Moulders who run three-plate moulds on presses of 30 to 150 tonnes get a product and a loose runner at every opening. They need a twin-arm pneumatic swing take-out robot that stands on the fixed platen, takes each piece off its own mould half, carries both to one side of the press and releases them separately. It works indoors, in repeated shifts.

Moulds are changed by crane, so one person must be able to clear the space above the mould without unbolting the robot. The press may close only when the arms are clear, whatever the software does. If the air fails, a raised arm must not fall. On a stop, held parts must not drop.

The first presses have four M10 threads at 236 x 50 mm, and tall moulds that call for a raised robot. Other presses offer four M10 at 100 x 80 mm, directly under the robot's foot.

The maker has a general machine shop with welding, sheet metal and assembly. Its suppliers offer castings, forgings, mouldings, extrusions, gears, springs, stampings, coatings, electronics and pneumatics.

| Target | Value |
|---|---|
| Yearly volume | 200 |
| Payload, product arm with tool / runner arm | 1 kg / 0.5 kg |
| Vertical stroke, each arm | at least 400 mm |
| Pull-off stroke along the press, each arm | at least 80 mm |
| Swing | 90°, to either side; settable down to 60° |
| Turn of each held part | 90° |
| Runner grip below the robot's own foot | at least 250 mm |
| Robot's foot above the platen, first presses | at least 100 mm |
| Sprue diameter | 4 to 8 mm |
| Mould-open time for take-out | at most 2.5 s |
| Height above the platen | at most 1,550 mm |
| Mass, with all mounting parts | at most 65 kg |
| Supplies | air at 0.5 MPa; 200 V AC, at most 50 W |

**Design reasoning**

**Two arms over an open mould**

Each arm needs three motions: down, sideways along the press, and a turn of the tool. Both arms then swing out together. All of these run between two fixed ends, so every axis can be an air cylinder against a stop, with no motor or reducer.

I hang both arms from one beam that reaches over the mould from a column on the platen. Each carriage runs on three ball bushings, on two hardened 15.875 mm shafts 160 mm apart. The arm passes down between the shafts. A single profile rail would have to lie beside the arm, and each lift stroke would twist it. Aluminium side rails, 54 mm high, close the frame between a cast root bracket and a cast tip plate. Rails and shafts seat on the same two parts, so I hold their lengths within 0.05 mm.

For the lift I compare a profile rail with a hollow guide tube. A size 15 rail weighs about 1.3 kg/m, or 0.9 kg at 700 mm. The 19.05 mm tube with its 3.175 mm wall weighs the same, and it also carries the wrist's air lines inside. The tube wins. It slides in two ball bushings, and the piston rod beside it stops it from turning. With the arm horizontal and fully out, 2 kg at 600 mm bends the tube by 20 x 600³ / (3 x 205,000 x 5,188) = 1.4 mm beyond its lower bushing, which a suction plate or jaw tolerates.

The lift bore is 25.4 mm: 507 mm² x 0.5 MPa = 253 N down, and 218 N up past the 9.525 mm rod. At 1.5 m/s an arm of about 4 kg with its load brings 4.5 J, and air and weight add 292 N x 15 mm = 4.4 J. A 20 J shock absorber takes the 9 J. The kicks use 20 mm cylinders with 90 mm stroke and 157 N to draw the work off.

**Swinging out, and stopping there**

With both arms out sideways, the payload needs 1.5 x 9.81 x 0.81 = 12 N m, and I estimate 10 N m more for each arm's own moving parts: 32 N m in all. A 40 mm rack piston gives 628 N, so it would need a 51 mm pinion radius and 80 mm of rack travel, in a long housing across the column's head. A 40 mm cylinder along the column, on a crank of 72 mm, adds no such width. Its lever at 90° is 60 mm, so it gives 37.7 N m.

The crank pin sits in an arc slot struck about the cylinder's lower pivot. Moving the pin leaves the home position alone and sets the swing from 50° to 90°, to either side.

At home the lever is only 36.5 mm. A piston at 145 mm/s therefore turns the beam at 4 rad/s, which at about 1 kg m² is 8 J. I put a 40 mm cylinder's air cushion at some 2.5 J, so separate absorbers end the swing. With the air's work I estimate 14 J at worst, and 16 J at a shorter radius when the swing is set to the other side, against their 20 J. The 14 J give 14 / (0.8 x 0.012) = 1,460 N at a radius of 105 mm, or 153 N m. Two slit stoppers clamp on the shaft's 50 mm collar. Two 8 mm dowels at a radius of 18 mm pass the torque to the root bracket: 4.3 kN each, 85 MPa in shear.

The C45 shaft runs in two 6007 bearings. I estimate 350 N m of bending at worst, which is 83 MPa at its 35 mm journal. The 0.8 mm fillet there raises it about 2.2 times, to some 183 MPa, which has still to be checked against C45's fatigue strength.

**Turning aside for the crane**

The column stands on a disc that turns 90° by hand in a steel ring, between two stop screws. An M16 screw with a lever clamps it. At about 9.4 kN, a friction of 0.15 on a 40 mm radius holds roughly 56 N m. Arms that stop while swung out pull far harder. An absorber then peaks at (4.5 + 3.8) J / (0.8 x 15 mm) = 690 N, and the air's push on the cylinder cancels 253 N of that. The other 440 N x (0.539 + 0.219) m make 334 N m with the product arm set outermost. So a 10 mm pin, 56 mm from the axis, locks the home position at 6 kN and 76 MPa. It is lifted by hand for a mould change.

On the first presses a welded riser on an adapter plate lifts the foot by 112.7 mm. I keep it separate, because the foot's own 100 x 80 pattern fits the other presses directly. Two arms stopping sideways at beam height, and the column's offset, tip the riser with 2 x 440 x 0.62 + 45 x 9.81 x 0.095 = 588 N m. The weight of the swung-out arms adds the 32 N m from above, so I size it for 650.

**Wrists and gripper**

A 20 mm piston turns each tool through a round rack and an 18-tooth pinion: 14.1 mm of travel for 90°. On the weaker side it gives 100 N x 9 mm = 0.9 N m, so with the arm horizontal a 1 kg load must be centred within about 90 mm of the wrist's axis. The wrists share the swing's valve.

The runner gripper drives a wedge with 15° ramps between two rollers. Of 157 N the return spring takes 25, which leaves 132 / 2 / tan 15° x 20 / 48 = 103 N at each jaw tip before friction. A magnetic switch is set to be made only with a sprue of 3 to 10 mm in the jaws, so open jaws, empty jaws and a broken lead all read as a miss.

**Making 200 a year**

Column, root bracket and tip plate are sand cast in A356, with draft and cored or open hollows, and milled where parts seat. Iron would be 2.7 times as heavy, so of the sand castings only the low base is iron. Blocks with many bores are milled from 6061. Plates are laser cut, and boxes are folded from DC01 sheet. Kick shafts and guide tubes are sawn from hardened and ground stock. Side and tool rails are extruded. The pendant's two ABS shells are moulded, with 1.5° of draft and no slides. I buy bearings, bushings, short cylinders, absorbers, valves, regulator, switches and chains.

**Air, leads and the stop circuit**

Air passes the filter-regulator to eight valves behind the column. A 43 mm conduit leads tubes and wires to the beam, and loops feed each carriage. From there a fixed pipe serves the lower block, and a cable chain feeds the guide tube. A check valve sits in the swing cylinder's lower port, under the speed controller. A 4 mm pilot tube from the swing valve's other side opens it for the way home.

The stop circuit cuts the dump valve and the motion coils. Gripper and vacuum are fed ahead of it, so they keep hold. Spring-extended pins catch raised arms. Force-guided relays tell the press "both arms up, or swung out" without the processor.

**Building and servicing it**

Riser, base, swivel and column go up first, then the swing shaft with its stoppers, and the root bracket with its shafts and rails. Carriages slide on from the free end before the tip plate closes the frame. Arms come assembled from the bench, are pushed up through their carriages, and get their cylinder caps there. Boxes, tubes and settings follow. The piston comes out upward once the cylinder's cap is off and the rod is unscrewed from the wrist block and its jam nut.

**Check against the brief**

- Volume: the chosen processes suit 200 a year.
- Payload: met on paper, but 32 of 37.7 N m is a thin margin at 90°. To be tested, once the arms' own 20 N m is worked out from the drawn parts.
- Vertical stroke: met, 450 mm. At the height where the arms are first clamped, their stoppers allow up to 386 mm; the full stroke needs the arm clamped 64 mm higher.
- Pull-off: met, 90 mm. Both arms can use all of it only when set at least 280 mm apart.
- Swing: met, 50° to 90°; on the other side the conduit's reach is still to be tested. Each change means resetting the stoppers; a change of side also means refitting the tools on their second flat and swapping the wrist tubes.
- Turn of held parts: met, 90°, for loads centred as above, but always together with the swing.
- Grip depth: met, 281 mm below the foot, with the arm's stopper set at its top. The guide tube's length fixes it.
- Raised foot: met, 112.7 mm. Both bolt patterns fit.
- Sprue: met by design, 3 to 10 mm; the switch setting is to be tested.
- Mould-open time: pure travel at full strokes is about 1.15 s. To be tested with valve delays.
- Height: met, about 1,325 mm as set and 1,390 mm at full stroke, at the highest point of the swing.
- Mass: I budgeted 49 kg, and the parts add up to about 56. That is under 65, to be weighed.
- Supplies: met; the power supply delivers 26 W.
- Clearing the mould: missed as drawn. After the hand swivel the conduit's bow stands at least 132 + 21 - 135 = 18 mm past the platen's edge, the two kick stoppers' levers up to 27 mm, and the runner anchor's lever 3 mm. The conduit must be led further inward, and the levers turned inward.
- Press closing: the relay contacts do it without the processor, but an arm's only up switch, or the only swing-out switch, stuck on, would let the press close on a lowered arm. Each of these three switches needs a second one in series, to be tested with faulty switches.
- Air failure: not shown yet for a raised arm. Its lock pin must spring out before the air falls to 39 N / 436 mm² = 0.09 MPa, against 0.09 x 59 = 5.3 N; the spring's force is to be had from the supplier. An arm that is not fully up sinks slowly to its stopper. No switch senses the supply pressure, and with both arms fully out their weight would swing the beam back below 32 / 37.7 x 0.5 = 0.42 MPa, past anyone beside the press and towards the mould. So the pilot-operated check valve in the swing cylinder's lower port shuts the air in when the supply fails. Its hand vent lets the beam back, and may be pressed only when nobody stands in the beam's way. The loaded beam must stay out with the supply shut off; for how long is to be tested.
- Held parts on a stop: met while supply air and the press's 200 V last; the valves let go without power. Whether a stop leaves that supply on must be asked of the buyer.
- Repeated shifts: open. The life of absorbers, bushings and seals has to be worked out from the buyer's cycles per day.

The gripper's return spring has little fatigue margin, about 1.2 by estimate, and needs a life test.

design.py (build123d, millimetres) builds the pieces and their assembly, and ends with product, the parts list, where each made piece names the folder of its shop programs. Its other words: bodies: what moves as one, the first standing still; joins: how the copies of a body hold; joints: a tree, each at 0 in the pose drawn; stops: copies that meet at the end of a range; loops: pins that close a linkage; couples: gears, screws, belts and cables; followers: pushed along until they touch; springs: their two ends; cables: drawn only; order: each copy with the way it comes from, and how far; show: about six seconds of the product at work; stands: false if it is held, hung or bolted down; mounted: what a wall, door or bench holds; edge: stands at a table's edge; yearly: how many are made in a year; spec: the ratings, loads, sizes and flows of such a product; drives: what moves each axis; tools: tool points with their payload; tolerances: datums, sizes and fits that matter, by piece. Part 1 of 5:

FILE: design.py
"""Twin-arm pneumatic swing take-out robot for a small injection moulding press."""

import functools
import math
from collections import namedtuple

from build123d import *


X, Y, Z = Vector(1, 0, 0), Vector(0, 1, 0), Vector(0, 0, 1)
CUT, KEEP = Mode.SUBTRACT, Mode.INTERSECT
SIDES = (-1, 1)

# ---- stock, fits and threads
THIN, STRAP, STOUT, PLATE, SLAB, HEAVY = 1.52, 3.04, 4.76, 6.35, 12.7, 15.88
RUN, SLIP, TIGHT, PRESS = 0.05, 0.03, 0.02, 0.045  # play of running and of clamped fits; interference of bearings and pins, and of bushes
LEAD_IN, SLIT, DRAFT, COLLAR_H, CLOSING = 0.5, 1.6, 1.5, 2, 0.03  # a bush's bore closes by so much when it is pressed in
POINT = 140  # the drills' point angle
COARSE = {3: 0.5, 4: 0.7, 5: 0.8, 6: 1, 8: 1.25, 10: 1.5, 12: 1.75, 16: 2}
CLEAR = {3: 3.4, 4: 4.5, 5: 5.5, 6: 6.6, 8: 9, 10: 11, 16: 17}
SEAT = {4: 8, 5: 9.5, 6: 11, 8: 14}  # counterbores for ISO 4762
PORT, PORT_PITCH = 9.728, 0.907  # G1/8
NOSE, ABSORBER, FINE = 20, 14, 1.5  # M20 x 1.5 on the kick cylinders, M14 x 1.5 on the absorbers

# ---- adapter, riser and base
ADAPTER_HALF, ADAPTER_Y = 135, (-170, -40)
ADAPTER_WINDOW = (35, (-148, -64))  # half its width, and its ends; it lightens the plate under the riser's foot
PLATEN_HOLES = [(s * 118, y) for s in SIDES for y in (-148, -98)]
FOOT_HALF, FOOT_FRONT, FOOT_BACK = 76, -160, -35
FOOT_BOLTS = [(s * 50, y) for s in SIDES for y in (-135, -55)]
RISER_Z, RIB_Z, RISER_TOP_Z = HEAVY, HEAVY + SLAB, 100
RISER_HALF, RISER_BACK, RIB_GAP, WEB_Y = 65, 50, 39, -105
BASE_Z, RING_Z = RISER_TOP_Z + SLAB, 220
BASE_H, FOOT_SEAT, FLANGE_SEAT = RING_Z - BASE_Z, 15.3, 13
POST_R, POST_WALL, POST_CORE_R, GUSSET_GAP, FLANGE_R = 37, 6, 25, 42, 70
RING_BOLTS = [(a * 50, b * 28) for a in SIDES for b in SIDES]

# ---- swivel
RING_D, RING_H, RING_FLOOR, PILOT_D, PILOT_H = 150, 28, 14, 58, 4
DISC_D, DISC_H, DISC_BOSS_H, TRACK_R, TRACK_DEPTH = 136, 14.5, 32, 63, 9
NUT_SHANK, NUT_FLATS, NUT_KEY, NUT_D, NUT_H = 28, 22, 6, 46, 10
STOP_ANGLES, STOP_Z, SWIVEL = (247, 337), 23, 90
DISC_Z = RING_Z + RING_FLOOR
COLUMN_Z = DISC_Z + DISC_H
COLUMN_SCREWS = [(a * 39.5, b * 39.5) for a in SIDES for b in SIDES]
LOCATING_AT, LOCATING_D, LOCATING_SEAT, LOCATING_L, LOCATING_LIFT = (0, 56), 10, 17, 42, 12  # the locating pin, behind the column

# ---- column and swing
SWING_Z, SWING = 640, 90
HEAD_Z = SWING_Z - COLUMN_Z
COLUMN_R, COLUMN_WALL, COLUMN_SEAT, HEAD_R, HEAD_X = 44, 7, 11, 46, (-62, 70)
BEARING_ID, BEARING_OD, BEARING_W, BEARING_RING, BEARING_EDGE = 35, 62, 14, 43.8, 1  # 6007
BEARING_X = (HEAD_X[0] + 1, HEAD_X[1] - 1 - BEARING_W)
COLLAR_D, SHAFT_PILOT, SHAFT_THREAD = 50, 16, 24
SHOULDER_D, SHOULDER_FILLET = 42, 0.8  # shaft and nut bear on the inner rings with it
SHAFT_SCREWS = [(a * 12, b * 12) for a in SIDES for b in SIDES]
CRANK_X, PIVOT_Z, PIN_Y, PIN_Z = -88, 280, 30, -66
EYE_W, EYE_R, EYE_STEM, PIVOT_FACE, ANGLE_PIN_L = 20, 20, 40, -78, 54
PIVOT_D, PIVOT_L, PIVOT_THREAD = 12, 30, 16  # ISO 7379 shoulder screw
PIVOT_SEAT = PIVOT_L - EYE_W  # the shoulder is sunk so far into the column's boss, and keeps the cylinder's force off the thread
PIN_BEARING_W = 9  # 6200
PIN_BEARING_X = [CRANK_X + EYE_W / 2 - k * PIN_BEARING_W for k in (2, 1)]
SWING_LENGTH = math.hypot(PIN_Y, SWING_Z + PIN_Z - PIVOT_Z)
SWING_STROKE = math.hypot(PIN_Z, SWING_Z + PIN_Y - PIVOT_Z) - SWING_LENGTH
SWING_LEAN, SLOT_LEAN = math.degrees(math.asin(PIN_Y / SWING_LENGTH)), 17.5  # the cylinder's lean at home, for a swing of 90 and of 50 degrees
SWING_PORTS, SWING_SWITCHES, SWING_PORT_R, SWING_PORT, CUSHION_ANGLE = (35, 209), (75, 175), 21, Vector(0.6, -0.8, 0), 255
SWING_SPARE = 2.5  # the piston stops so far short of each cap
CHECK_H, CHECK_PILOT = 24, 10  # the check valve in the swing cylinder's lower port, and how high its pilot's tube lies
DOWEL_D, DOWEL_L, DOWEL_SEAT, SHAFT_DOWELS = 8, 24, 16, [(s * 18, 0) for s in SIDES]  # they pass the stops' torque from the root bracket to the shaft

# ---- swing stops, behind the head; y and z from the swing axis; the home stop, then the out stop
STRIKE_X, STRIKE_Y, STRIKE_Z, SWING_ABSORBER_LENGTH = -59, (105, 68), (11, -11), 70  # the absorbers' noses
STRIKER_D, STRIKER_H, STRIKER_SHANK, STRIKER_L = 12, 3, 6, 12
HUB_R, HUB_X, HUB_EARS, HUB_SCREW, LUG_HALF = 34, ((-94, -79), (-78.5, -63.5)), (-Y, Z), 36, 22
FINGER_END, FINGER_HALF, RELIEF_X, RELIEF_Y = STRIKE_X + STRIKER_D / 2, 8, -71, 40  # the out stopper's arm is relieved for the angle pin's head
BLOCK_X, BLOCK_FOOT_X, BLOCK_T, BLOCK_HALF, SHELF_HALF = (-70, -32), -50, 25, 32, 9  # the absorbers' block
PAD_X = (BLOCK_FOOT_X + BLOCK_X[1]) / 2
BLOCK_SCREWS, BLOCK_DOWELS = ([(PAD_X, SWING_Z + s * z) for s in SIDES] for z in (23, 9))

# ---- boxes behind the column, and the regulator before it
BOX_Y, BOX_BACK, COVER_LIP, COVER_SCREW_Y = 55, 150, 16, 141
VALVE_X, VALVE_Z, CONTROL_X, CONTROL_Z = (-45, 105), (335, 559), (-30, 130), (562, 672)  # the boxes meet so that the longer one goes into the tumbler
VALVE_SCREWS = [(x, z) for x in (-16, 16) for z in (353, 547)]
CONTROL_SCREWS = [(-10, 640), (46, 640), (12, 592)]
VALVE_COVER_Z, CONTROL_COVER_Z = (355, 548), (612, 658)
MANIFOLD_X, MANIFOLD_Z, MANIFOLD_T, STATIONS, STATION_PITCH = (-25, 25), (372, 528), 26, 8, 17
MANIFOLD_MAINS = [(8, 10), (-8, 8)]  # x and tube size of its supply and its exhaust
MANIFOLD_SCREWS = [(x, z) for x in (-20, 20) for z in (377, 523)]
ELBOW_AT, SILENCER_AT, INLET_AT = (98, 495), (105, 385), (78, 350)  # y, z on the valve housing's right wall
SOCKET_AT, SOCKET_THREAD, EARTH_AT = (112, 645), 25, (114, 598)  # y, z on the control box's right wall, away from the swing
GLAND_AT = (118, 584)  # y, z on its left wall
ROCKER_AT, FUSES_AT, COVER_EARTH_AT, SUPPLY_AT = (58, 648), [(22, 648), (0, 648)], (10, 618), (80, 602)  # x, z on its cover
ROCKER_TABS = [(u, v) for u in (5, -5) for v in (-3.5, 3.5)]  # both poles in, both poles out
SUPPLY_SCREWS, VENTS = (-27.5, 27.5), [(98, 640), (98, 649), (98, 658), (10, 580), (10, 589), (10, 598)]
BUSH_AT, LOW_BUSH_AT = (5, 116), (62, 120)  # x, y of the snap bushes above and below the valves
BOARD_W, BOARD_H, BOARD_T, BOARD_AT, STANDOFF = 144, 84, 1.6, (50, 620), 10
BOARD_HOLES = [(a * 67, b * 37) for a in SIDES for b in SIDES]
PLUGS = {"supply": (-12, -8), "valves": (42, -31), "swing in": (14, -18), "swing out": (26, -18), "product up": (38, -18), "runner up": (50, -18), "grip": (62, -18),
         "pendant": (58, -9), "press": (38, 37)}  # the middles of the relay board's sockets
REGULATOR_AT, REGULATOR_PORT, BRACKET_Y = (13, -88, 481), -45, -50
BRACKET_SCREWS = [(-16, 352), (-16, 452)]
CONDUIT_D, GLAND_THREAD, GLAND_AT_ROOT, ELBOW_OUT = 43, 50, (-142, 141, 60), 42

# ---- beam; y and z from the swing axis
ROOT_X, WALL_T, RAIL_X = -102, 26, (-641, -167)
RAIL_IN, RAIL_OUT, RAIL_HALF = 103, 121, 27
RAIL_FACE = [(115, -RAIL_HALF, 2), (RAIL_OUT, -10, 6), (RAIL_OUT, 12, 20), (114, RAIL_HALF, 3)]
RAIL_SCREWS, RAIL_LINES = [(s * 110, z) for s in SIDES for z in (-17, 17)], (-6, 0)
TICK_FIRST, TICK_STEP, TICKS, TICK_DEPTH = -624, 10, 46, 0.6
SHAFT_D, SHAFT_Y, SHAFT_Z, SOCKET, SHAFT_LEAD = 15.875, 80, -4, 8, 0.8
ROD_D, ROD_Y, ROD_Z = 12.7, -78, 30
WALL_X = ROOT_X - WALL_T
SHAFT_X = (RAIL_X[0] - SOCKET, WALL_X + SOCKET)
CRANK_T, CRANK_TIP, SLOT_W = 16, (122, -101), 10.4
CONDUIT_SCREWS, RAIL_WALL, TIP_SEAT = [(45, 14), (98, 14)], 4.5, 14
DUCT_X, DUCT_W, DUCT_Z, DUCT_SCREWS = (-480, -185), 40, (-27, 11), [(x, 4) for x in (-455, -210)]  # behind the rear rail
KICK, KICK_LENGTH, KICK_REACH, KICK_PORTS = 90, 150, 53, (-141, -9)
BRIDGE_X, BRIDGE_T, BRIDGE_BOSS, BRIDGE_LEVER_X, PUSH_Z, RETURN_Y = -555, 18, 22, -7, 6, 35
ANCHOR_X, ANCHOR_T, ANCHOR_ABSORBER = -164, 16, (-35, 42)
RUNNER_CYLINDER, KICK_ABSORBER, ABSORBER_LENGTH = (-68, 79), (-73, 50), 82
STOPPER_T, STOPPER_X, STOPPER_SCREW = 14, (-378, -268), -16
ABSORBER_X = (42, -30)  # the noses of the product's and the runner's kick absorbers, from their arms

# ---- carriages and arms; x and y from the guide tube, z from the floor
ARM_X = (-475, -219)  # product arm, runner arm
KICK_BUSH_D, KICK_BUSH_L, LIFT_BUSH_D, LIFT_BUSH_L = 28.575, 38.1, 31.75, 41.3  # LMB10 and LMB12 ball bushings
CARRIAGE_HALF, FRONT_HALF, HOUSING = (KICK_BUSH_L + 0.3) / 2, KICK_BUSH_L + 0.2, 19
CARRIAGE_Z, CARRIAGE_H, CLAMP_H, BUSH_LIP = 617, 40, 33, 3
CLAMP_Z = CARRIAGE_Z + CARRIAGE_H
CLAMP_SCREWS = [(s * 12.5, y) for s in SIDES for y in (-18, 19)]
EAR_X, EAR_Y, EAR_Z, PINCH_X = 10, (-57, 69), (7, 26), (-CARRIAGE_HALF, -13)
CYLINDER_FIT, PIPE_FIT = 28.7, 19.2  # bores for drawn tube, which scatters by 0.1
RETAINER = 13  # the bushings' retaining screws lie so far from a shaft, both ways
GUIDE_D, GUIDE_WALL, GUIDE_Z = 19.05, 3.175, (443, 1146)
WINDOW_Z, WINDOW_W, WINDOW_L, CROSS_PIN_Z = 474, 9, 22, 450.5
CYLINDER_Y, CYLINDER_D, BORE, CYLINDER_PITCH, CYLINDER_Z = -35, 28.575, 25.4, 0.907, (526, 1046)
PISTON_Z, PISTON_H, PISTON_D, PISTON_ROD_D, ROD_THREADS, ROD_NECK = 1010, 20, 25, 9.525, (12, 29), 18
SEAL_ROOT, SEAL_Z, BAND_ROOT, BAND_Z, BAND_W = 18.4, 15, 22.2, 6, 6
CAP_D, CAP_H, CAP_FLATS, TUBE_THREAD, TUBE_SOCKET = 31.5, 10, 27, 28.6, 14  # 1-1/8-28 UN
PIPE_Y, PIPE_D, PIPE_WALL, PIPE_Z, PIPE_CAP_Z = 52, 19.05, 1.5, (522, 880), 862
LIFT, LIFT_ABSORBER_Y, LIFT_ABSORBER_Z = 450, 28, 696
UP_ABSORBER = (-9, 27)  # behind the guide tube
LOWER_Z, LOWER_H, LOWER_X, LOWER_Y, LOWER_TAIL, LOWER_STEP = 490, 50, (-19, 23), (-53, 41), 94, 26
LOWER_PORT_Z, ROD_BUSH_D, ROD_BUSH_L, PIPE_SCREW_Z, GREASE_HOLES = 23, 19, 16, 41, [(s * 3, 6) for s in SIDES]
ROD_SEAL_D, ROD_SEAL_Z, WIPER_D, WIPER_Z, CUP_GROOVE, CUP_H = 14.3, 4.5, 13.5, 13.5, 3.15, 2.6
LOWER_RETAINER, SWITCH_SCREWS = (15, 14), [(-13, 7), (15, 7)]
SWITCH_HOLES = [(-10, -10), (-10, -21)]
LATCH_AT, LOCK_Z, LOCK_STROKE = (13, 27), 502.3, 4  # air-loss lock
ARM_STOPPER_Z, ARM_STOPPER_H, ARM_STOPPER_HALF, ARM_STOPPER_SCREW = (1001, 1070), 30, 16, 20
TOP_Z, TOP_H, TOP_X, TOP_Y, CHAIN_X = 1112, 18, (-15, 21), (-15, 33), 3
TOP_SCREWS = [(CHAIN_X + s * 11, 25) for s in SIDES]
CHAIN_W, CHAIN_T, CHAIN_PITCH, CHAIN_R, CHAIN_Y, CHAIN_BACK = 28, 20, 20, 68, 28.5, 15
CHAIN_BOW_Z, CHAIN_START_Z, CHAIN_END_Z, CHAIN_FOOT_Z, BRACKET_TOP = (1240, 1215), 1215, 1180, 895, 1228
CHAIN_HOLES, CHAIN_TAIL = [(s * 7.5, z) for s in SIDES for z in (-27, 8, 20)], 32
CHAIN_WINDOW_Z, CHAIN_WINDOW = 1169, (22, 13)  # it lets the tubes into the guide tube
POST_W, POST_HOLES = 22, [6 + 13 * k for k in range(8)]  # up from the chain's foot
CHAIN_FOOT_HOLES = POST_HOLES[:2]
VACUUM_X, VACUUM_D, VACUUM_Z, HOLDER_Z, HOLDER_H = 37, 7.938, (432, 1140), 408, 44
OUTLET_Y, HOLDER_TAIL, CROSS_Z = 46, 58, 12  # the suction outlet lies 53 from the wrist's axis, and the tool rail sweeps 44
HOLDER_SCREWS = [(s * 17, 440) for s in SIDES]

# ---- wrist
WRIST_Z, WRIST_H, WRIST_X, WRIST_Y, WRIST = 408, 50, (-18, 25), (-50, 36), 90
MODULE, TEETH, BACKLASH, PINION_X, RACK_X, RACK_Z, RACK_D, TEETH_W = 1, 18, 0.06, 10, -3, 21, 12, 12
PITCH_R = MODULE * TEETH / 2
RACK_STROKE = PITCH_R * math.radians(WRIST)
WRIST_BORE, BARREL_THREAD, BARREL_D, RECESS, RACK_PISTON, BUMPER_T, RACK_SEAL_Z = 20, 24, 31.5, 9, 10, 1.5, 20.5
RECESS_Y = WRIST_Y[0] + RECESS
RACK_Y = RECESS_Y - BUMPER_T
RACK_GAPS, RACK_FLAT = [-RACK_Y + k * math.pi * MODULE for k in range(-2, 8)], (33.5, 66.5)
JOURNAL_D, SPIGOT_D, LOWER_BUSH_D, UPPER_BUSH_D, TAIL_BUSH_D, TAIL_BUSH_L = 14, 8, 20.5, 11, 15, 20
WRIST_PORT, WRIST_RETAINER, DOG_SCREWS = (-11, -43), (PINION_X, 17), [(17, -43), (17, -31)]
TOOL_Z, RAIL_TOP, TOOL_HALF, TOOL_LENGTH, TOOL_SCREWS, TOOL_THREAD = 366, 398, 13, 84, (-18, 18), 11
TOOL_CLAMP_Z, TOOL_CLAMP_Y, TOOL_CLAMP_SEAT, PINION_FLAT, HOLLOW_HALF, HOLLOW_Z = 388, 8.7, 5, 6, 7.5, (7, 12)
TEE_SCREWS, TEE_T, TEE_Z = [(-7, 17), (-7, 26)], 10, 21
MOUNT_H, MOUNT_HOLES = 26, (-33, -8, 8, 33)

# ---- gripper; z from its top face
GRIPPER_HALF, GRIPPER_W, GRIPPER_L, GRIPPER_HEAD, GRIPPER_HEAD_Y = 12.5, 17, 110, 30, (-40, 24)
GRIP_BORE, GRIP_FLOOR, GRIP_PLUG, GRIP_PORT_Z, WEDGE_D, WEDGE_ANGLE = 20, -66, 18, -19, 12, 15
GRIP_TOP, GRIP_HEAD, GRIP_SEAL_ROOT, GRIP_SEAL_Z, MAGNET_Z, MAGNET_R = -21, 13, 14, -24.5, -30.3, 6.6  # the piston, with the fingers open
MAGNET_D, MAGNET_T = 5, 3  # NdFeB; large enough to work the switch from a pocket in steel
FINGER_T, FINGER_SLOT, SLOT_TOP, FINGER_Y, FINGER_Z, FINGER_OPEN = 10, 10.4, -70, 8, -100, 13
ROLLER_AT, ROLLER_D, ROLLER_BORE, ROLLER_W, JAW_HALF, JAW_L, SPRING_AT = (1.6, 20), 8, 3.1, 3.8, 11, 48, -8
SPRUE, BLADE_T, RIB_W, TOOTH_PITCH, TOOTH_DEPTH = 6, 3.5, 5, 3, 1.35  # the jaws lie parallel on such a sprue
GRIP_SWITCH_Z, PISTON_SPRING_SIZE, FINGER_SPRING_SIZE = (-45, -57), (18, 1.2), (4.5, 0.5)


def roller_at(opened):
    """A roller's middle, across and up from the gripper's top, with the fingers opened by this angle."""
    (y, z), a = ROLLER_AT, math.radians(opened)
    return FINGER_Y + y * math.cos(a) - z * math.sin(a), FINGER_Z + y * math.sin(a) + z * math.cos(a)


def wedge_apex(opened):
    """Where the wedge's ramps would meet when it lies on both rollers."""
    (y, z), a = roller_at(opened), math.radians(WEDGE_ANGLE)
    return z - (y - ROLLER_D / 2 / math.cos(a)) / math.tan(a)


GRIP_STROKE = wedge_apex(FINGER_OPEN) - wedge_apex(0)
WEDGE_TIP = wedge_apex(FINGER_OPEN) + 3
FINGER_SPRING = 2 * (FINGER_Y - math.cos(math.radians(FINGER_OPEN)) - SPRING_AT * math.sin(math.radians(FINGER_OPEN)))

# ---- pendant
PENDANT = Location((236, 24, 0), (0, 0, -5))
PENDANT_PLAN = [(-46, -92, 10), (46, -92, 10), (46, 20, 10), (96, 34, 24), (96, 86, 24), (54, 106, 20), (-52, 106, 12), (-52, 44, 20), (-46, 34, 20)]
PENDANT_SPLIT, PENDANT_H, PENDANT_WALL, PENDANT_TOP_T, PENDANT_BOARD_Z = 28, 42, 2.5, 2.8, 22
PENDANT_COVE, PENDANT_EDGE = 1.5, 4  # radii inside and outside, where walls meet floor and top
PENDANT_SCREWS = [(-35, -81), (35, -81), (-41, 95), (46, 95)]
PENDANT_BOARD, PENDANT_BOARD_AT = (76, 100), (0, 2)
PENDANT_POSTS = [(a * 33, b * 45) for a in SIDES for b in SIDES]
PENDANT_PLUGS = {"cord": (-10, -43), "keypad": (16, -38), "display": (-6, 43), "stop": (13, 43)}
KEYPAD, KEYPAD_Y, DISPLAY, DISPLAY_Y, BUTTON_AT, CORD_Z = (72, 86), -12, (56, 36), 72, (70, 60), 14


# ================================================================ features

Drilling = namedtuple("Drilling", "kind at way d depth through pitch floor")


def plain(at, way, d, depth, through=True):
    """A drilled hole; way points into the metal."""
    return Drilling("plain", Vector(at), way, d, depth, through, 0, depth)


def recess(at, way, d, depth):
    """A flat-bottomed hole that fits nothing."""
    return Drilling("recess", Vector(at), way, d, depth, False, 0, depth)


def fitted(at, way, d, depth, through=False):
    """A reamed or bored H7 hole with a lead-in."""
    return Drilling("fitted", Vector(at), way, d, depth, through, 0, depth)


def tapped(at, way, d, depth, through=False, pitch=None, floor=None):
    """A thread; a blind one is drilled three pitches deeper, or ends in a flat floor."""
    pitch = pitch or COARSE[d]
    return Drilling("socket" if floor else "tapped", Vector(at), way, d, depth, through, pitch, floor or depth + 3 * pitch * (not through))


def sunk(at, way, size, seat, depth):
    """A counterbored hole for a cap screw."""
    return recess(at, way, SEAT[size], seat), plain(at, way, CLEAR[size], depth)


def dowel_seat(at, way):
    """A blind, reamed hole that holds a dowel tight, and the point of its drill."""
    return fitted(at, way, DOWEL_D - TIGHT, DOWEL_SEAT + 2), plain(at, way, DOWEL_D - 0.2, DOWEL_SEAT + 2, False)


def core_size(hole):
    return round(hole.d - hole.pitch + 0.01, 1)


def drill(*holes):
    """Cuts these holes in the part that is being built."""
    for h in holes:
        r, core, tip = h.d / 2, core_size(h) / 2, math.tan(math.radians(90 - POINT / 2))
        wall = [(r + LEAD_IN, 0), (r, LEAD_IN)] if h.kind == "fitted" else [(r, 0)]
        wall.append((r, h.depth))
        if h.floor > h.depth:
            wall += [(core, h.depth), (core, h.floor)]
        pointed = h.kind in ("plain", "tapped") and not h.through
        wall.append((0, h.floor + pointed * wall[-1][0] * tip))
        turn([(0, 0), *wall], Plane(h.at, z_dir=h.way), CUT)


def slit(x, y, z):
    """A saw cut, given as a box."""
    block(x, y, z, CUT)


def notch(x, y, z, way):
    """A step or groove right across the part, given as a box; way is that of the cutter, into the metal."""
    block(x, y, z, CUT)


def outline(points):
    """A closed sketch through points (u, v) or (u, v, corner radius)."""
    flat = [p[:2] for p in points]
    if sum(a[0] * b[1] - a[1] * b[0] for a, b in zip(flat, flat[1:] + flat[:1])) < 0:
        flat.reverse()
    with BuildSketch() as sketch:
        Polygon(*flat, align=None)
        for u, v, *radius in points:
            if radius and radius[0]:
                fillet(sketch.vertices().sort_by_distance((u, v, 0))[0], radius[0])
    return sketch.sketch


def oblong(u, v, radius=0):
    return [(u[0], v[0], radius), (u[1], v[0], radius), (u[1], v[1], radius), (u[0], v[1], radius)]


def mirrored(half):
    """An outline from its right half."""
    return half + [(-u, *rest) for u, *rest in reversed(half) if u]


def span(half, middle=0):
    return middle - half, middle + half


def pad(plane, points, start, end, mode=Mode.ADD, draft=0):
    """Extrudes an outline along the plane's normal."""
    face = plane.offset(start) * outline(points).face()
    if end < start:
        face = -face
    extrude(face, abs(end - start), taper=draft, mode=mode)


def block(x, y, z, mode=Mode.ADD, radius=0):
    pad(Plane.XY, oblong(x, y, radius), *z, mode)


def turn(profile, plane=Plane.XY, mode=Mode.ADD):
    """Revolves (radius, height) points about the plane's normal."""
    revolve(plane * (Plane.XZ * outline(profile)), Axis(plane.origin, plane.z_dir), mode=mode)


def rod(d, start, end, plane=Plane.XY, mode=Mode.ADD, bore=0):
    turn(oblong((bore / 2, d / 2), (start, end)), plane, mode)


def hexagon(across, start, end, plane=Plane.XY, mode=Mode.ADD):
    r = across / math.sqrt(3)
    pad(plane, [(r * math.cos(k * math.pi / 3), r * math.sin(k * math.pi / 3)) for k in range(6)], start, end, mode)


def slot(plane, at, length, width, start, end, angle=0):
    with BuildSketch(plane.offset(start)) as sketch:
        with Locations(at):
            SlotOverall(length, width, rotation=angle)
    extrude(sketch.sketch, end - start, mode=CUT)


def vee(start, end, out, depth):
    """A V-groove of 90 degrees between two points of a face that looks out."""
    over = depth + 0.1
    pad(Plane(start, x_dir=out, z_dir=end - start), [(-depth, 0), (0.1, -over), (0.1, over)], 0, (end - start).length, CUT)


def flange(a, b, out, up, height, t, wider=0):
    """A square bend of radius t from the sheet's edge a-b, which lies on the bend's inner side; height is taken from that side."""
    a, b = Vector(a), Vector(b)
    plane = Plane(a, x_dir=out, z_dir=out.cross(up))
    ends = sorted((0, (b - a).dot(plane.z_dir)))
    with BuildSketch() as bend:
        with Locations((0, t)):
            Circle(2 * t)
            Circle(t, mode=CUT)
        add(outline(oblong((0, 2 * t), (-t, t))), mode=KEEP)
    extrude(plane.offset(ends[0]) * bend.sketch, ends[1] - ends[0])
    pad(plane, oblong((t, 2 * t), (t, height)), ends[0] - wider, ends[1] + wider)


def facing(at, way, across=None):
    return Plane(at, x_dir=across, z_dir=way)


def radial(angle):
    return Vector(math.cos(math.radians(angle)), math.sin(math.radians(angle)), 0)


def bush(outside, bore, length, collar=None):
    """A plain bush that is pressed in toward +z, with a collar of this diameter under z = 0."""
    r, b = (outside + PRESS) / 2, (bore + CLOSING) / 2
    foot = [(r, 0), (collar / 2, 0), (collar / 2, -COLLAR_H)] if collar else [(r, 0)]
    z = foot[-1][1]
    turn([(b, length - 0.3), (b + 0.3, length), (r - 0.3, length), (r, length - 0.5), *foot, (b + 0.3, z), (b, z + 0.3)])


def groove(outside, root, middle, width, plane=Plane.XY):
    """A seal's groove."""
    rod(outside + 1, *span(width / 2, middle), plane, CUT, bore=root)


def shafting(d, length, bore=0):
    """Both ends have a lead-in, which spares the ball bushings' seals."""
    r, c = d / 2, SHAFT_LEAD
    turn([(bore / 2, 0), (r - c / 2, 0), (r, c), (r, length - c), (r - c / 2, length), (bore / 2, length)])


# ================================================================ adapter, riser and base

def make_adapter_plate():
    with BuildPart() as part:
        block(span(ADAPTER_HALF), ADAPTER_Y, (0, HEAVY), radius=2)
        block(span(ADAPTER_WINDOW[0]), ADAPTER_WINDOW[1], (0, HEAVY), CUT, radius=10)
        drill(*[plain((x, y, HEAVY), -Z, CLEAR[10], HEAVY) for x, y in PLATEN_HOLES],
              *[tapped((x, y, HEAVY), -Z, 10, HEAVY, True) for x, y in FOOT_BOLTS])
    return part.part


def make_riser_foot():
    with BuildPart() as part:
        block(span(FOOT_HALF), (FOOT_FRONT, FOOT_BACK), (0, SLAB), radius=2)
        drill(*[plain((x, y, SLAB), -Z, CLEAR[10], SLAB) for x, y in FOOT_BOLTS])
    return part.part


def make_riser_rib():
    height, overhang = RISER_TOP_Z - RIB_Z, RISER_BACK - 8
    with BuildPart() as part:
        pad(Plane.YZ, [(FOOT_FRONT + 1, 0), (FOOT_BACK - 1, 0), (overhang, height), (FOOT_FRONT + 1, height)], *span(HEAVY / 2))
    return part.part


def make_riser_web():
    with BuildPart() as part:
        block(span(RIB_GAP / 2), span(SLAB / 2), (0, RISER_TOP_Z - RIB_Z))
    return part.part


def make_riser_top():
    with BuildPart() as part:
        block(span(RISER_HALF), (FOOT_FRONT, RISER_BACK), (0, SLAB), radius=2)
        drill(*[tapped((x, y, SLAB), -Z, 10, SLAB, True) for x, y in FOOT_BOLTS])
    return part.part


def base_pocket():
    """The core between the two gussets, with its print."""
    with BuildPart() as core:
        for side in SIDES:
            pad(Plane.YZ, [(-POST_R - 2, 20, 6), (-POST_R - 2, BASE_H - 19, 6), (FOOT_FRONT - 30, BASE_H - 19, 6), (FOOT_FRONT - 30, 20, 6)],
                0, side * GUSSET_GAP / 2, draft=DRAFT)
        fillet([edge for edge in core.edges() if abs(edge.center().X) > GUSSET_GAP / 2 - 0.01], 4)
    return core.part


def base_core(prints=1):
    """The post's core, with its prints."""
    r, room = POST_CORE_R, POST_R - POST_WALL
    with BuildPart() as core:
        turn([(0, -prints - 3), (r, -prints), (r, 12), (room, 22), (room, BASE_H - 30), (r, BASE_H - 20), (r, BASE_H + prints), (0, BASE_H + prints + 3)])
    return core.part


def base_casting():
    """Solid, as its pattern is; the mould parts at x = 0."""
    ridge, eave, under = 19, 17, BASE_H - 17
    with BuildPart() as post:
        rod(2 * POST_R + 0.6, 2, BASE_H - 2)
        for side in SIDES:
            pad(Plane.YZ, [(0, 2), (FOOT_FRONT + 4, 2), (FOOT_FRONT + 4, 23, 4), (2 - FLANGE_R, under + 6), (0, under + 6)], 0, side * POST_R, draft=DRAFT)
    with BuildPart() as part:
        pad(Plane.XY, mirrored([(0, FOOT_FRONT + 1), (FOOT_HALF, FOOT_FRONT + 3, 6), (FOOT_HALF, FOOT_BACK, 12), (0, 92, 46)]), 0, ridge)
        rod(2 * FLANGE_R, under, BASE_H)
        pad(Plane.XZ, mirrored([(0, ridge), (FOOT_HALF + 1, eave), (FOOT_HALF + 1, under + 2), (0, under)]), -60 - FLANGE_R, -FOOT_FRONT, CUT)
        add(post.part)
        fillet(part.edges(Select.NEW), 2)
    return part.part


def make_base():
    seat_x = 39.5
    with BuildPart() as part:
        add(base_casting())
        add(base_pocket(), mode=CUT)
        add(base_core(), mode=CUT)
        for side in SIDES:  # milled seats for the bolts' heads
            notch(sorted((side * seat_x, side * FOOT_HALF)), (FOOT_FRONT, FLANGE_R), (FOOT_SEAT, FOOT_SEAT + 22), -side * X)
            notch(sorted((side * seat_x, side * FOOT_HALF)), span(FLANGE_R), (BASE_H - FLANGE_SEAT - 22, BASE_H - FLANGE_SEAT), -side * X)
        for x, y in FOOT_BOLTS:
            slot(Plane.XY, (x + math.copysign(20, x), y), 40 + 11.2, 11.2, 0, FOOT_SEAT)
        drill(fitted((0, 0, BASE_H), -Z, PILOT_D, PILOT_H + NUT_H + 4),
              *[plain((x, y, BASE_H), -Z, CLEAR[8], FLANGE_SEAT) for x, y in RING_BOLTS],
              plain((0, FOOT_BOLTS[0][1] + 5, 0), Z, 12, 21))
    return part.part


# ================================================================ swivel

def make_swivel_ring():
    r, cup, pilot, bore = RING_D / 2, DISC_D / 2, (PILOT_D - RUN) / 2, NUT_SHANK / 2 + 0.2
    with BuildPart() as part:
        turn([(bore, -PILOT_H), (pilot - 0.5, -PILOT_H), (pilot, 0.5 - PILOT_H), (pilot, 0), (r - 1, 0), (r, 1), (r, RING_H - 1), (r - 1, RING_H),
              (cup + 0.5, RING_H), (cup, RING_H - 0.5), (cup, RING_FLOOR), (bore, RING_FLOOR)])
        drill(*[tapped((x, y, 0), Z, 8, RING_FLOOR, True) for x, y in RING_BOLTS], fitted((*LOCATING_AT, RING_FLOOR), -Z, LOCATING_D, RING_FLOOR, True),
              *[tapped(radial(a) * r + Z * STOP_Z, -radial(a), 6, r - cup + 0.5, True) for a in STOP_ANGLES])
    return part.part


def make_swivel_disc():
    """Turns in the ring on its greased underside. The track in its rim ends on the two stop screws."""
    r, boss = DISC_D / 2 - RUN, (PILOT_D - RUN) / 2
    with BuildPart() as part:
        turn([(0, 0), (r - 0.8, 0), (r, 0.8), (r, DISC_H), (boss, DISC_H), (boss, DISC_BOSS_H - 1), (boss - 1, DISC_BOSS_H), (0, DISC_BOSS_H)])
        extrude(swivel_track(), TRACK_DEPTH, -Z, mode=CUT)
        slot(Plane.XY, (0, 0), NUT_SHANK + 9, NUT_FLATS + 0.2, 0, NUT_KEY + 1)
        drill(plain((0, 0, 0), Z, CLEAR[16], DISC_BOSS_H), *[tapped((x, y, DISC_H), -Z, 8, DISC_H, True) for x, y in COLUMN_SCREWS],
              fitted((*LOCATING_AT, DISC_H), -Z, LOCATING_D, DISC_H, True))
    return part.part


def swivel_track():
    """Its outline on the disc's top: half a turn, and a stop screw's radius more at each end."""
    with BuildSketch() as track:
        Circle(TRACK_R + 11)
        Circle(TRACK_R, mode=CUT)
        add(outline(oblong(span(DISC_D), (-DISC_D, -3))), mode=CUT)
        fillet(track.vertices().filter_by_position(Axis.Y, -4, -2), 2.5)
    return Location((0, 0, DISC_H), (0, 0, (sum(STOP_ANGLES) + SWIVEL) / 2 - 90)) * track.face()


def make_swivel_nut():
    """The lock screw draws it against the ring's floor; its flats make it turn with the disc."""
    top, shank = PILOT_H + RING_FLOOR + NUT_KEY, NUT_SHANK / 2
    with BuildPart() as part:
        turn([(0, -NUT_H), (NUT_D / 2 - 1, -NUT_H), (NUT_D / 2, 1 - NUT_H), (NUT_D / 2, 0), (shank, 0), (shank, top - 1), (shank - 1, top), (0, top)])
        for side in SIDES:
            notch(span(NUT_D / 2), sorted((side * NUT_FLATS / 2, side * NUT_D / 2)), (top - NUT_KEY - 1, top), -Z)
        drill(tapped((0, 0, top), -Z, 16, top + NUT_H, True))
    return part.part


def make_locating_pin():
    """From its shoulder on the column's flange. At home it drops through the disc into the ring and takes the arms' torque; it is lifted for a mould change."""
    r, end = (LOCATING_D - SLIP) / 2, -LOCATING_L
    with BuildPart() as part:
        turn([(0, end), (r - 1, end), (r, end + 2), (r, 0), (6.5, 0), (6.5, 12), (10, 15), (10, 21), (9, 22), (0, 22)])
    return part.part


# ================================================================ column

NECK_Z, NECK = 300, [(330, 0.5, 46.5, 43.8), (360, 2, 53, 43), (HEAD_Z, 3, 58, 42)]  # z, x of the middle, half length, half width
HEAD = facing((0, 0, HEAD_Z), X, Y)


def neck(wall):
    """Where the round column widens into the head."""
    rims = [Edge.make_ellipse(a - wall, b - wall, Plane((x, 0, z))) for z, x, a, b in NECK]
    return Solid.make_loft([Wire([rim]) for rim in [Edge.make_circle(COLUMN_R - wall, Plane((0, 0, NECK_Z))), *rims]])


def column_casting():
    """Solid, as its pattern is; the mould parts at y = 0."""
    with BuildPart() as part:
        turn([(0, 0), (FLANGE_R, 0), (FLANGE_R, 17, 3), (COLUMN_R, 21.5, 10), (COLUMN_R, NECK_Z), (0, NECK_Z)])
        add(neck(0))
        turn([(0, HEAD_X[0]), (HEAD_R - 3, HEAD_X[0]), (HEAD_R, HEAD_X[0] + 3), (HEAD_R, HEAD_X[1] - 3), (HEAD_R - 3, HEAD_X[1]), (0, HEAD_X[1])], HEAD)
        fillet(part.edges(Select.NEW), 10)
        pivot = PIVOT_Z - COLUMN_Z
        pad(Plane.YZ, [(0, 3), (14, 4), (14, pivot + 14, 13.5), (-14, pivot + 14, 13.5), (-14, 4)], PIVOT_FACE, -30)
        fillet(part.edges(Select.NEW).filter_by_position(Axis.Z, 12, HEAD_Z), 4)
        for way, face, screws in ((Y, BOX_Y, VALVE_SCREWS + CONTROL_SCREWS), (-Y, -BRACKET_Y, BRACKET_SCREWS)):
            for x, z in screws:  # bosses for the boxes
                turn([(0, 28), (11, 28), (9, face), (0, face)], facing((x, 0, z - COLUMN_Z), way))
                if z < SWING_Z - 2 * HEAD_R:
                    fillet(part.edges(Select.NEW), 3)
        seat = oblong(span(PAD_X - BLOCK_FOOT_X + 1), span(BLOCK_HALF + 1), 8)
        pad(facing((PAD_X, 0, HEAD_Z), Y, X), seat, 28, BOX_Y, draft=DRAFT)  # for the absorbers' block
        fillet(part.edges(Select.NEW), 3)
    return part.part


def column_core(prints=1):
    """Its prints run out at the foot, at both ends of the head and through the lever's window."""
    room, seat = COLUMN_R - COLUMN_WALL, BEARING_OD / 2 - 3
    with BuildPart() as core:
        turn([(0, -prints), (PILOT_D / 2 - 3, -prints), (PILOT_D / 2 - 3, 20), (room, 34, 10), (room, NECK_Z), (0, NECK_Z)])
        add(neck(COLUMN_WALL))
        a, b = HEAD_X[0] + 20, HEAD_X[1] - 20
        turn([(0, HEAD_X[0] - prints), (seat, HEAD_X[0] - prints), (seat, a), (HEAD_R - 8, a, 10), (HEAD_R - 8, b, 10), (seat, b),
              (seat, HEAD_X[1] + prints), (0, HEAD_X[1] + prints)], HEAD)
        pad(Plane.YZ, [(0, 22), (22, 22.8, 6), (22, 63.2, 6), (0, 64), (-22, 63.2, 6), (-22, 22.8, 6)], 10, 56 + prints)
    return core.part


def make_column():
    with BuildPart() as part:
        add(column_casting())
        add(column_core(), mode=CUT)
        drill(fitted((0, 0, 0), Z, PILOT_D, 26),
              *[fitted((x, 0, HEAD_Z), -side * X, BEARING_OD - TIGHT, BEARING_W + 1) for x, side in zip(HEAD_X, SIDES)],
              fitted((PIVOT_FACE, 0, PIVOT_Z - COLUMN_Z), X, PIVOT_D, PIVOT_SEAT), tapped((PIVOT_FACE + PIVOT_SEAT, 0, PIVOT_Z - COLUMN_Z), X, 10, PIVOT_THREAD + 3),
              *[h for x, y in COLUMN_SCREWS for h in (recess((x, y, 26), -Z, SEAT[8], 26 - COLUMN_SEAT), plain((x, y, 0), Z, CLEAR[8], 26))],
              recess((*LOCATING_AT, 26), -Z, SEAT[8], 26 - LOCATING_SEAT), plain((*LOCATING_AT, 0), Z, CLEAR[10], 26),
              *[tapped((x, BOX_Y, z - COLUMN_Z), -Y, 6, 10) for x, z in VALVE_SCREWS + CONTROL_SCREWS],
              *[tapped((x, BRACKET_Y, z - COLUMN_Z), Y, 6, 9) for x, z in BRACKET_SCREWS],
              *[tapped((x, BOX_Y, z - COLUMN_Z), -Y, 8, 17) for x, z in BLOCK_SCREWS],
              *[plain((x, BOX_Y, z - COLUMN_Z), -Y, DOWEL_D + 0.2, DOWEL_L - DOWEL_SEAT + 1, False) for x, z in BLOCK_DOWELS])
    return part.part


def make_swing_shaft():
    """Along z, from the face on which the root bracket sits. Every stop of the arms bends it, most of all in the fillet at the first bearing."""
    collar, first, second = HEAD_X[0] - 1 - ROOT_X, BEARING_X[0] - ROOT_X, BEARING_X[1] - ROOT_X
    seat, pilot, thread, end = BEARING_ID / 2, (SHAFT_PILOT - RUN) / 2, SHAFT_THREAD / 2, second + BEARING_W + 15
    with BuildPart() as part:
        turn([(0, -5), (pilot - 0.5, -5), (pilot, -4.5), (pilot, 0), (COLLAR_D / 2 - 0.5, 0), (COLLAR_D / 2, 0.5), (COLLAR_D / 2, collar - 0.5),
              (COLLAR_D / 2 - 0.5, collar), (SHOULDER_D / 2, collar), (SHOULDER_D / 2, first), (seat, first, SHOULDER_FILLET),
              (seat, second + BEARING_W - 1.5), (seat - 0.5, second + BEARING_W - 1),
              (thread - 1.2, second + BEARING_W - 1), (thread - 1.2, second + BEARING_W + 3), (thread, second + BEARING_W + 3), (thread, end - 1), (thread - 1, end), (0, end)])
        drill(*[tapped((x, y, 0), Z, 8, 16) for x, y in SHAFT_SCREWS], *[h for x, y in SHAFT_DOWELS for h in dowel_seat((x, y, 0), Z)])
    return part.part


def make_shaft_nut():
    """Set so that it just takes up the bearings' end play, and locked by its set screw."""
    with BuildPart() as part:
        turn([(0, 0), (SHOULDER_D / 2, 0), (SHOULDER_D / 2, 2), (23.5, 2), (24, 2.5), (24, 14), (23, 15), (0, 15)])
        drill(tapped((0, 0, 0), Z, SHAFT_THREAD, 15, True, FINE), *[plain((s * 18, 0, 15), -Z, 5, 6, False) for s in SIDES], tapped((0, 24, 9), -Y, 5, 13, True))
    return part.part


def make_rod_end_bracket():
    """Carries two 6200 bearings, 10 x 30 x 9, on the angle pin. They lie side by side in one bore, so that no spacer loads their balls."""
    with BuildPart() as part:
        rod(2 * EYE_R, *span(EYE_W / 2), Plane.YZ)
        block(span(EYE_W / 2), span(12), (-EYE_STEM, 0))
        fillet([e for e in part.edges().filter_by(Axis.X) if abs(abs(e.center().Y) - 12) < 0.01 and e.center().Z > -EYE_R], 10)
        drill(fitted((EYE_W / 2, 0, 0), -X, 30 - TIGHT, 2 * PIN_BEARING_W), plain((-EYE_W / 2, 0, 0), X, 25, EYE_W),
              tapped((0, 0, -EYE_STEM), Z, 14, 17, pitch=FINE))
    return part.part


def make_angle_pin():
    """Its nut clamps the bearings' inner rings, and the pin in the crank's slot."""
    r, end = 5, -ANGLE_PIN_L
    with BuildPart() as part:
        turn([(0, 6), (8.5, 6), (9, 5.5), (9, 0), (r, 0), (r, end + 1), (r - 1, end), (0, end)])
        for side in SIDES:
            notch(span(9), sorted((side * 6.5, side * 9)), (1.5, 6), -Z)
    return part.part


def stopper_screw(k):
    """Where the head of a swing stopper's screw bears, and the way that it faces."""
    way = HUB_EARS[k].cross(X) * math.copysign(1, STRIKE_Z[k])
    return X * sum(HUB_X[k]) / 2 + HUB_EARS[k] * HUB_SCREW + way * LUG_HALF, way


def striker_seat(k):
    """Where the head of a swing stopper's striker bears, and the way that it faces."""
    side = math.copysign(1, STRIKE_Z[k])
    return Vector(STRIKE_X, STRIKE_Y[k], STRIKE_Z[k] + side * STRIKER_H), -side * Z


def swing_stopper(k):
    """A slit clamp on the swing shaft's collar, as it lies on its absorber. The arm's finger reaches over to the absorbers' plane."""
    (start, hub), reach, ears, (head, way), (seat, toward) = HUB_X[k], STRIKE_Y[k], HUB_EARS[k], stopper_screw(k), striker_seat(k)
    back, tip, end = -toward.Z * HUB_R, reach + FINGER_HALF, HUB_SCREW + 8
    with BuildSketch() as plan:
        Circle(HUB_R)
        add(outline([(0, 0), (HUB_R, 0), (reach - FINGER_HALF - 2, seat.Z, 8.5), (tip, seat.Z, 1), (tip, back, 3), (0, back)]))
        add(outline(oblong((0, end), span(LUG_HALF), 1)), rotation=math.degrees(math.atan2(ears.Z, ears.Y)))
        fillet([v for v in plan.vertices() if abs(math.hypot(v.X, v.Y) - HUB_R) < 0.01 and abs(v.X) > 1], 6)
    with BuildPart() as part:
        extrude(Plane.YZ.offset(start) * plan.sketch, FINGER_END - start, X)
        notch((hub, FINGER_END), (-end, reach - FINGER_HALF), span(end), -X)
        if k:
            notch((start, RELIEF_X), (RELIEF_Y, tip), span(end), X)
        corners = ears * (COLLAR_D / 2 - 2) - way * SLIT / 2 + X * start, ears * end + way * SLIT / 2 + X * FINGER_END
        slit(*[sorted(pair) for pair in zip(*corners)])
        drill(fitted((start, 0, 0), X, COLLAR_D + SLIP, hub - start, True), fitted(seat, -toward, STRIKER_SHANK - TIGHT, abs(back - seat.Z), True),
              plain(head, -way, CLEAR[8], LUG_HALF), tapped(head - way * 2 * LUG_HALF, way, 8, LUG_HALF, True))
    return part.part


def make_swing_home_stopper():
    return swing_stopper(0)


def make_swing_out_stopper():
    return swing_stopper(1)


def make_absorber_block():
    """On the pad behind the column's head; z from the swing axis. Its foot is cut back where the out stopper comes up."""
    face, end = BOX_Y + BLOCK_T, STRIKE_Y[0] + 12
    with BuildPart() as part:
        block(BLOCK_X, (BOX_Y, end), span(BLOCK_HALF), radius=1)
        for side in SIDES:
            notch(BLOCK_X, (face, end), sorted((side * SHELF_HALF, side * BLOCK_HALF)), -side * Z)
        notch((BLOCK_X[0], BLOCK_FOOT_X), (BOX_Y, end), (-BLOCK_HALF, -SHELF_HALF), Z)
        drill(*[tapped((STRIKE_X, y, top), -Z, ABSORBER, top + SHELF_HALF, True, FINE) for y, top in zip(STRIKE_Y, (SHELF_HALF, BLOCK_HALF))],
              *[plain((x, BOX_Y, z - SWING_Z), Y, CLEAR[8], BLOCK_T) for x, z in BLOCK_SCREWS],
              *[h for x, z in BLOCK_DOWELS for h in dowel_seat((x, BOX_Y, z - SWING_Z), Y)])
    return part.part

# ================================================================ boxes and brackets on the column

def tray(x, z, t):
    """A box that is open toward +y; its floor's outer face is y = 0. Top and bottom reach the cover, and the sides leave room for its bends."""
    x0, x1, z0, z1, depth = x[0] + 2 * t, x[1] - 2 * t, z[0] + 2 * t, z[1] - 2 * t, BOX_BACK - BOX_Y - t
    block((x0, x1), (0, t), (z0, z1))
    for u, out in ((x0, -X), (x1, X)):
        flange((u, t, z0), (u, t, z1), out, Y, depth, t, wider=t - 0.3)
    for v, out in ((z0, -Z), (z1, Z)):
        flange((x0, t, v), (x1, t, v), out, Y, depth + t, t, wider=t - 0.3)


def on_wall(x, at, d):
    """A hole in a box's side wall."""
    rod(d, -3, 3, facing((x, at[0] - BOX_Y, at[1]), X), CUT)


def in_floor(at, d):
    rod(d, -1, 3, facing((at[0], 0, at[1]), Y), CUT)


def make_valve_housing():
    with BuildPart() as part:
        tray(VALVE_X, VALVE_Z, THIN)
        for at in VALVE_SCREWS:
            in_floor(at, 7)
        for at in MANIFOLD_SCREWS:
            in_floor(at, 5.4)
        for at, d in ((ELBOW_AT, GLAND_THREAD + 0.5), (SILENCER_AT, 13.5), (INLET_AT, 16.5)):
            on_wall(VALVE_X[1], at, d)
        for x in VALVE_X:
            for z in VALVE_COVER_Z:
                on_wall(x, (COVER_SCREW_Y, z), 5.4)
        for (x, y), z in zip((LOW_BUSH_AT, BUSH_AT), VALVE_Z):
            rod(25, -3, 3, facing((x, y - BOX_Y, z), Z), CUT)
    return part.part


def make_control_box():
    with BuildPart() as part:
        tray(CONTROL_X, CONTROL_Z, THIN)
        for at in CONTROL_SCREWS:
            in_floor(at, 7)
        for u, v in BOARD_HOLES:
            in_floor((BOARD_AT[0] + u, BOARD_AT[1] + v), 4.2)
        on_wall(CONTROL_X[0], GLAND_AT, 12.3)
        for at, d in ((SOCKET_AT, SOCKET_THREAD + 0.3), (EARTH_AT, 4.5)):
            on_wall(CONTROL_X[1], at, d)
        for x in CONTROL_X:
            for z in CONTROL_COVER_Z:
                on_wall(x, (COVER_SCREW_Y, z), 5.4)
        rod(25, -3, 3, facing((BUSH_AT[0], BUSH_AT[1] - BOX_Y, CONTROL_Z[0]), Z), CUT)
    return part.part


def cover(x, z, screws):
    """Lies on a box's rim, y = 0, with a lip over each side wall."""
    x0, x1 = x[0] + THIN, x[1] - THIN
    block((x0, x1), (0, THIN), z)
    for u, out in ((x0, -X), (x1, X)):
        flange((u, 0, z[0]), (u, 0, z[1]), out, -Y, COVER_LIP + THIN, THIN)
    for v in screws:
        rod(5, x[0] - 3, x[1] + 3, facing((0, COVER_SCREW_Y - BOX_BACK - THIN, v), X), CUT)


def make_valve_cover():
    with BuildPart() as part:
        cover(VALVE_X, VALVE_Z, VALVE_COVER_Z)
    return part.part


def make_control_cover():
    """Carries switch, fuses and power supply, so that the board lies free once it is off."""
    with BuildPart() as part:
        cover(CONTROL_X, CONTROL_Z, CONTROL_COVER_Z)
        block(span(9.6, ROCKER_AT[0]), (-1, 3), span(6.45, ROCKER_AT[1]), CUT)
        for at, d in (*[(at, 12.3) for at in FUSES_AT], (COVER_EARTH_AT, 4.5), *[((SUPPLY_AT[0] + u, SUPPLY_AT[1]), 3.6) for u in SUPPLY_SCREWS]):
            in_floor(at, d)
        for at in VENTS:
            slot(Plane.XZ, at, 40, 3, -3, 1)
    return part.part


def make_regulator_bracket():
    """From the regulator's shoulder; the panel nut clamps its shelf."""
    (x, y, z), t, half = REGULATOR_AT, STRAP, 32
    back, left, low = BRACKET_Y - y, BRACKET_SCREWS[0][0] - x - 12, BRACKET_SCREWS[0][1] - z - 14
    with BuildPart() as part:
        pad(Plane.XZ, [(half, -t), (-half, -t), (left, -18, 4), (left, low, 4), (-14, low, 4), (half, -60, 8)], -back, t - back)
        flange((-half, back - t, -t), (half, back - t, -t), Z, -Y, back - t + 28, t)
        rod(42.5, -1, 4, mode=CUT)
        for u, v in BRACKET_SCREWS:
            rod(7, 0, 60, facing((u - x, 0, v - z), Y), CUT)
    return part.part


# ================================================================ beam

def rail_section():
    return [(RAIL_IN, -RAIL_HALF, 1), *RAIL_FACE, (RAIL_IN + 6, RAIL_HALF), (RAIL_IN + 6, RAIL_HALF - 1.5), (RAIL_IN + 4, RAIL_HALF - 1.5),
            (RAIL_IN + 4, RAIL_HALF), (RAIL_IN, RAIL_HALF, 1)]


def rail():
    """The rear rail, along x from its middle."""
    half = (RAIL_X[1] - RAIL_X[0]) / 2
    with BuildPart() as part:
        pad(Plane.YZ, rail_section(), *span(half))
        pad(Plane.YZ, oblong((RAIL_IN + 2.5, RAIL_OUT - RAIL_WALL), span(12), 2), *span(half), CUT)
        for z in RAIL_LINES:
            block(span(half), span(0.4, RAIL_OUT), span(0.5, z), CUT)
        for y, z in RAIL_SCREWS[2:]:
            rod(4.2, *span(half), facing((0, y, z), X), CUT)
        drill(*[tapped((s * half, y, z), -s * X, 5, 18) for s in SIDES for y, z in RAIL_SCREWS[2:]])
    return part.part


def make_rear_rail():
    with BuildPart() as part:
        add(rail())
        drill(*[tapped((x - sum(RAIL_X) / 2, RAIL_OUT, z), -Y, 4, RAIL_WALL, True) for x, z in DUCT_SCREWS])
    return part.part


def rule_face():
    """The lower facet of the rail's outer side; its y runs up the slope."""
    (y0, z0, _), (y1, z1, _) = RAIL_FACE[:2]
    return facing((0, y0, z0), Vector(0, z1 - z0, y0 - y1), -X)


def ticks():
    """Where each tick lies on that facet, and from where to where it runs."""
    first = TICK_FIRST - sum(RAIL_X) / 2
    return [(first + k * TICK_STEP, 4 if k % 5 == 0 else 10, 15) for k in range(TICKS)]


@functools.cache
def tick(length):
    """What a pointed graver of 90 degrees takes out of the face z = 0, on a stroke along y."""
    over = TICK_DEPTH + 0.1
    with BuildPart() as cut:
        pad(Plane.XZ, mirrored([(0, -TICK_DEPTH), (over, 0.1)]), -length, 0)
        for y, way in ((0, -X), (length, X)):
            revolve(Plane((0, y, 0), x_dir=way, z_dir=way.cross(Z)) * outline([(0, -TICK_DEPTH), (over, 0.1), (0, 0.1)]), Axis((0, y, 0), Z), 180)
    return cut.part


def make_front_rail():
    """The rule's ticks are V-grooves, which leave no sharp edge under the hand."""
    with BuildPart() as part:
        add(rail())
        add([rule_face() * Pos(u, low) * tick(high - low) for u, low, high in ticks()], mode=CUT)
    return part.part


def root_casting():
    """From its face toward the column; the mould parts behind the crank."""
    (y0, z0, _), rest = RAIL_FACE[0], RAIL_FACE[1:]
    lug = [(ROD_Y + 13, RAIL_HALF, 4), (ROD_Y + 12, ROD_Z + 12, 10), (ROD_Y - 12, ROD_Z + 12, 10), (ROD_Y - 13, RAIL_HALF, 4)]
    wall = [(y0, z0, 3), *rest, *lug, *[(-y, z, r) for y, z, r in reversed(rest)], (-y0, z0, 3)]
    crank = [(-64, z0, 8), (-CRANK_TIP[0], CRANK_TIP[1], 15), (0, PIN_Z - 10, 200), (*CRANK_TIP, 15), (64, z0, 8)]
    with BuildPart() as part:
        pad(Plane.YZ, wall + crank, -CRANK_T, 0, draft=DRAFT)
        pad(Plane.YZ, wall, -CRANK_T, -WALL_T, draft=DRAFT)
        for side in SIDES:
            wing = [(side * y, z, max(r, 3)) for y, z, r in [(RAIL_IN - 2, -RAIL_HALF, 3), *RAIL_FACE, (RAIL_IN - 2, RAIL_HALF, 3)]]
            pad(Plane.YZ, wing, -CRANK_T, RAIL_X[1] - ROOT_X, draft=DRAFT)
    return part.part


def angle_slot():
    """An arc about the swing cylinder's pivot, so that home stays where it is: the pin's place in it sets the side and the angle of the swing."""
    with BuildSketch() as sketch:
        SlotArc(Edge.make_circle(SWING_LENGTH, Plane((0, PIVOT_Z - SWING_Z, 0)), 90 - SLOT_LEAN, 90 + SLOT_LEAN), SLOT_W)
    return Plane.YZ * sketch.face()


def make_root_bracket():
    with BuildPart() as part:
        add(root_casting())
        extrude(angle_slot(), CRANK_T, -X, mode=CUT)
        inner = -WALL_T
        drill(fitted((0, 0, 0), -X, SHAFT_PILOT, 7), *[fitted((0, y, z), -X, DOWEL_D + SLIP, WALL_T, True) for y, z in SHAFT_DOWELS],
              *[h for y, z in SHAFT_SCREWS for h in sunk((inner, y, z), X, 8, 9, WALL_T)],
              *[h for y, z in RAIL_SCREWS for h in (recess((0, y, z), -X, SEAT[5], 45), plain((RAIL_X[1] - ROOT_X, y, z), X, CLEAR[5], 21))],
              *[h for y, z, d in rods() for h in (fitted((inner, y, z), X, d, SOCKET), *sunk((0, y, z), -X, 6, 7, WALL_T - SOCKET))],
              *[tapped((0, y, z), -X, 5, 10) for y, z in CONDUIT_SCREWS])
    return part.part


def rods():
    """The two kick shafts and the stop rod: y, z and the size of their sockets."""
    return [(-SHAFT_Y, SHAFT_Z, 15.9), (SHAFT_Y, SHAFT_Z, 15.9), (ROD_Y, ROD_Z, 12.72)]


def tip_casting():
    """From the face that meets the rails, where the mould parts."""
    top, low = RAIL_HALF + 1, -RAIL_HALF - 1
    half = [(0, low - 4), (40, low - 4, 30), (62, low, 30), (RAIL_FACE[0][0] + 1, low, 4), (RAIL_OUT + 1, -10, 8), (RAIL_OUT + 1, 12, 20), (RAIL_FACE[3][0] + 1, top, 5)]
    notch = [(20, top, 3), (17, PUSH_Z - 17, 14), (-17, PUSH_Z - 17, 14), (-20, top, 3)]
    tab = [(ROD_Y + 16, top, 4), (ROD_Y + 14, 54, 8), (ROD_Y - 14, 54, 8), (ROD_Y - 16, top, 4)]
    with BuildPart() as part:
        pad(Plane.YZ, half[1:] + notch + tab + [(-y, z, r) for y, z, r in reversed(half[1:])], 0, -24, draft=DRAFT)
        pad(Plane.XZ, [(1, -40), (-12, -40), (-23, 12, 12), (-15, 34, 6), (-14, 60), (1, 60)], *span(RAIL_OUT + 5), KEEP)
    return part.part


def make_tip_plate():
    """Sits on the ends of the rails and of the kick shafts, which are faced to length. The stop rod has no screw here, and ends short of its socket's floor."""
    outer = -24
    with BuildPart() as part:
        add(tip_casting())
        drill(*[h for y, z in RAIL_SCREWS for h in (recess((outer, y, z), X, SEAT[5], 14), plain((0, y, z), -X, CLEAR[5], 11))],
              *[fitted((0, y, z), -X, d, SOCKET + room) for (y, z, d), room in zip(rods(), (0, 0, 1))],
              *[h for y, z, d in rods()[:2] for h in sunk((outer, y, z), X, 6, -outer - TIP_SEAT, -outer - SOCKET)])
    return part.part


def shaft(d, ends):
    length = SHAFT_X[1] - SHAFT_X[0]
    with BuildPart() as part:
        shafting(d, length)
        drill(*[tapped((0, 0, length * end), Z * (1 - 2 * end), 6, 13) for end in ends])
    return part.part


def make_kick_shaft():
    return shaft(SHAFT_D, (0, 1))
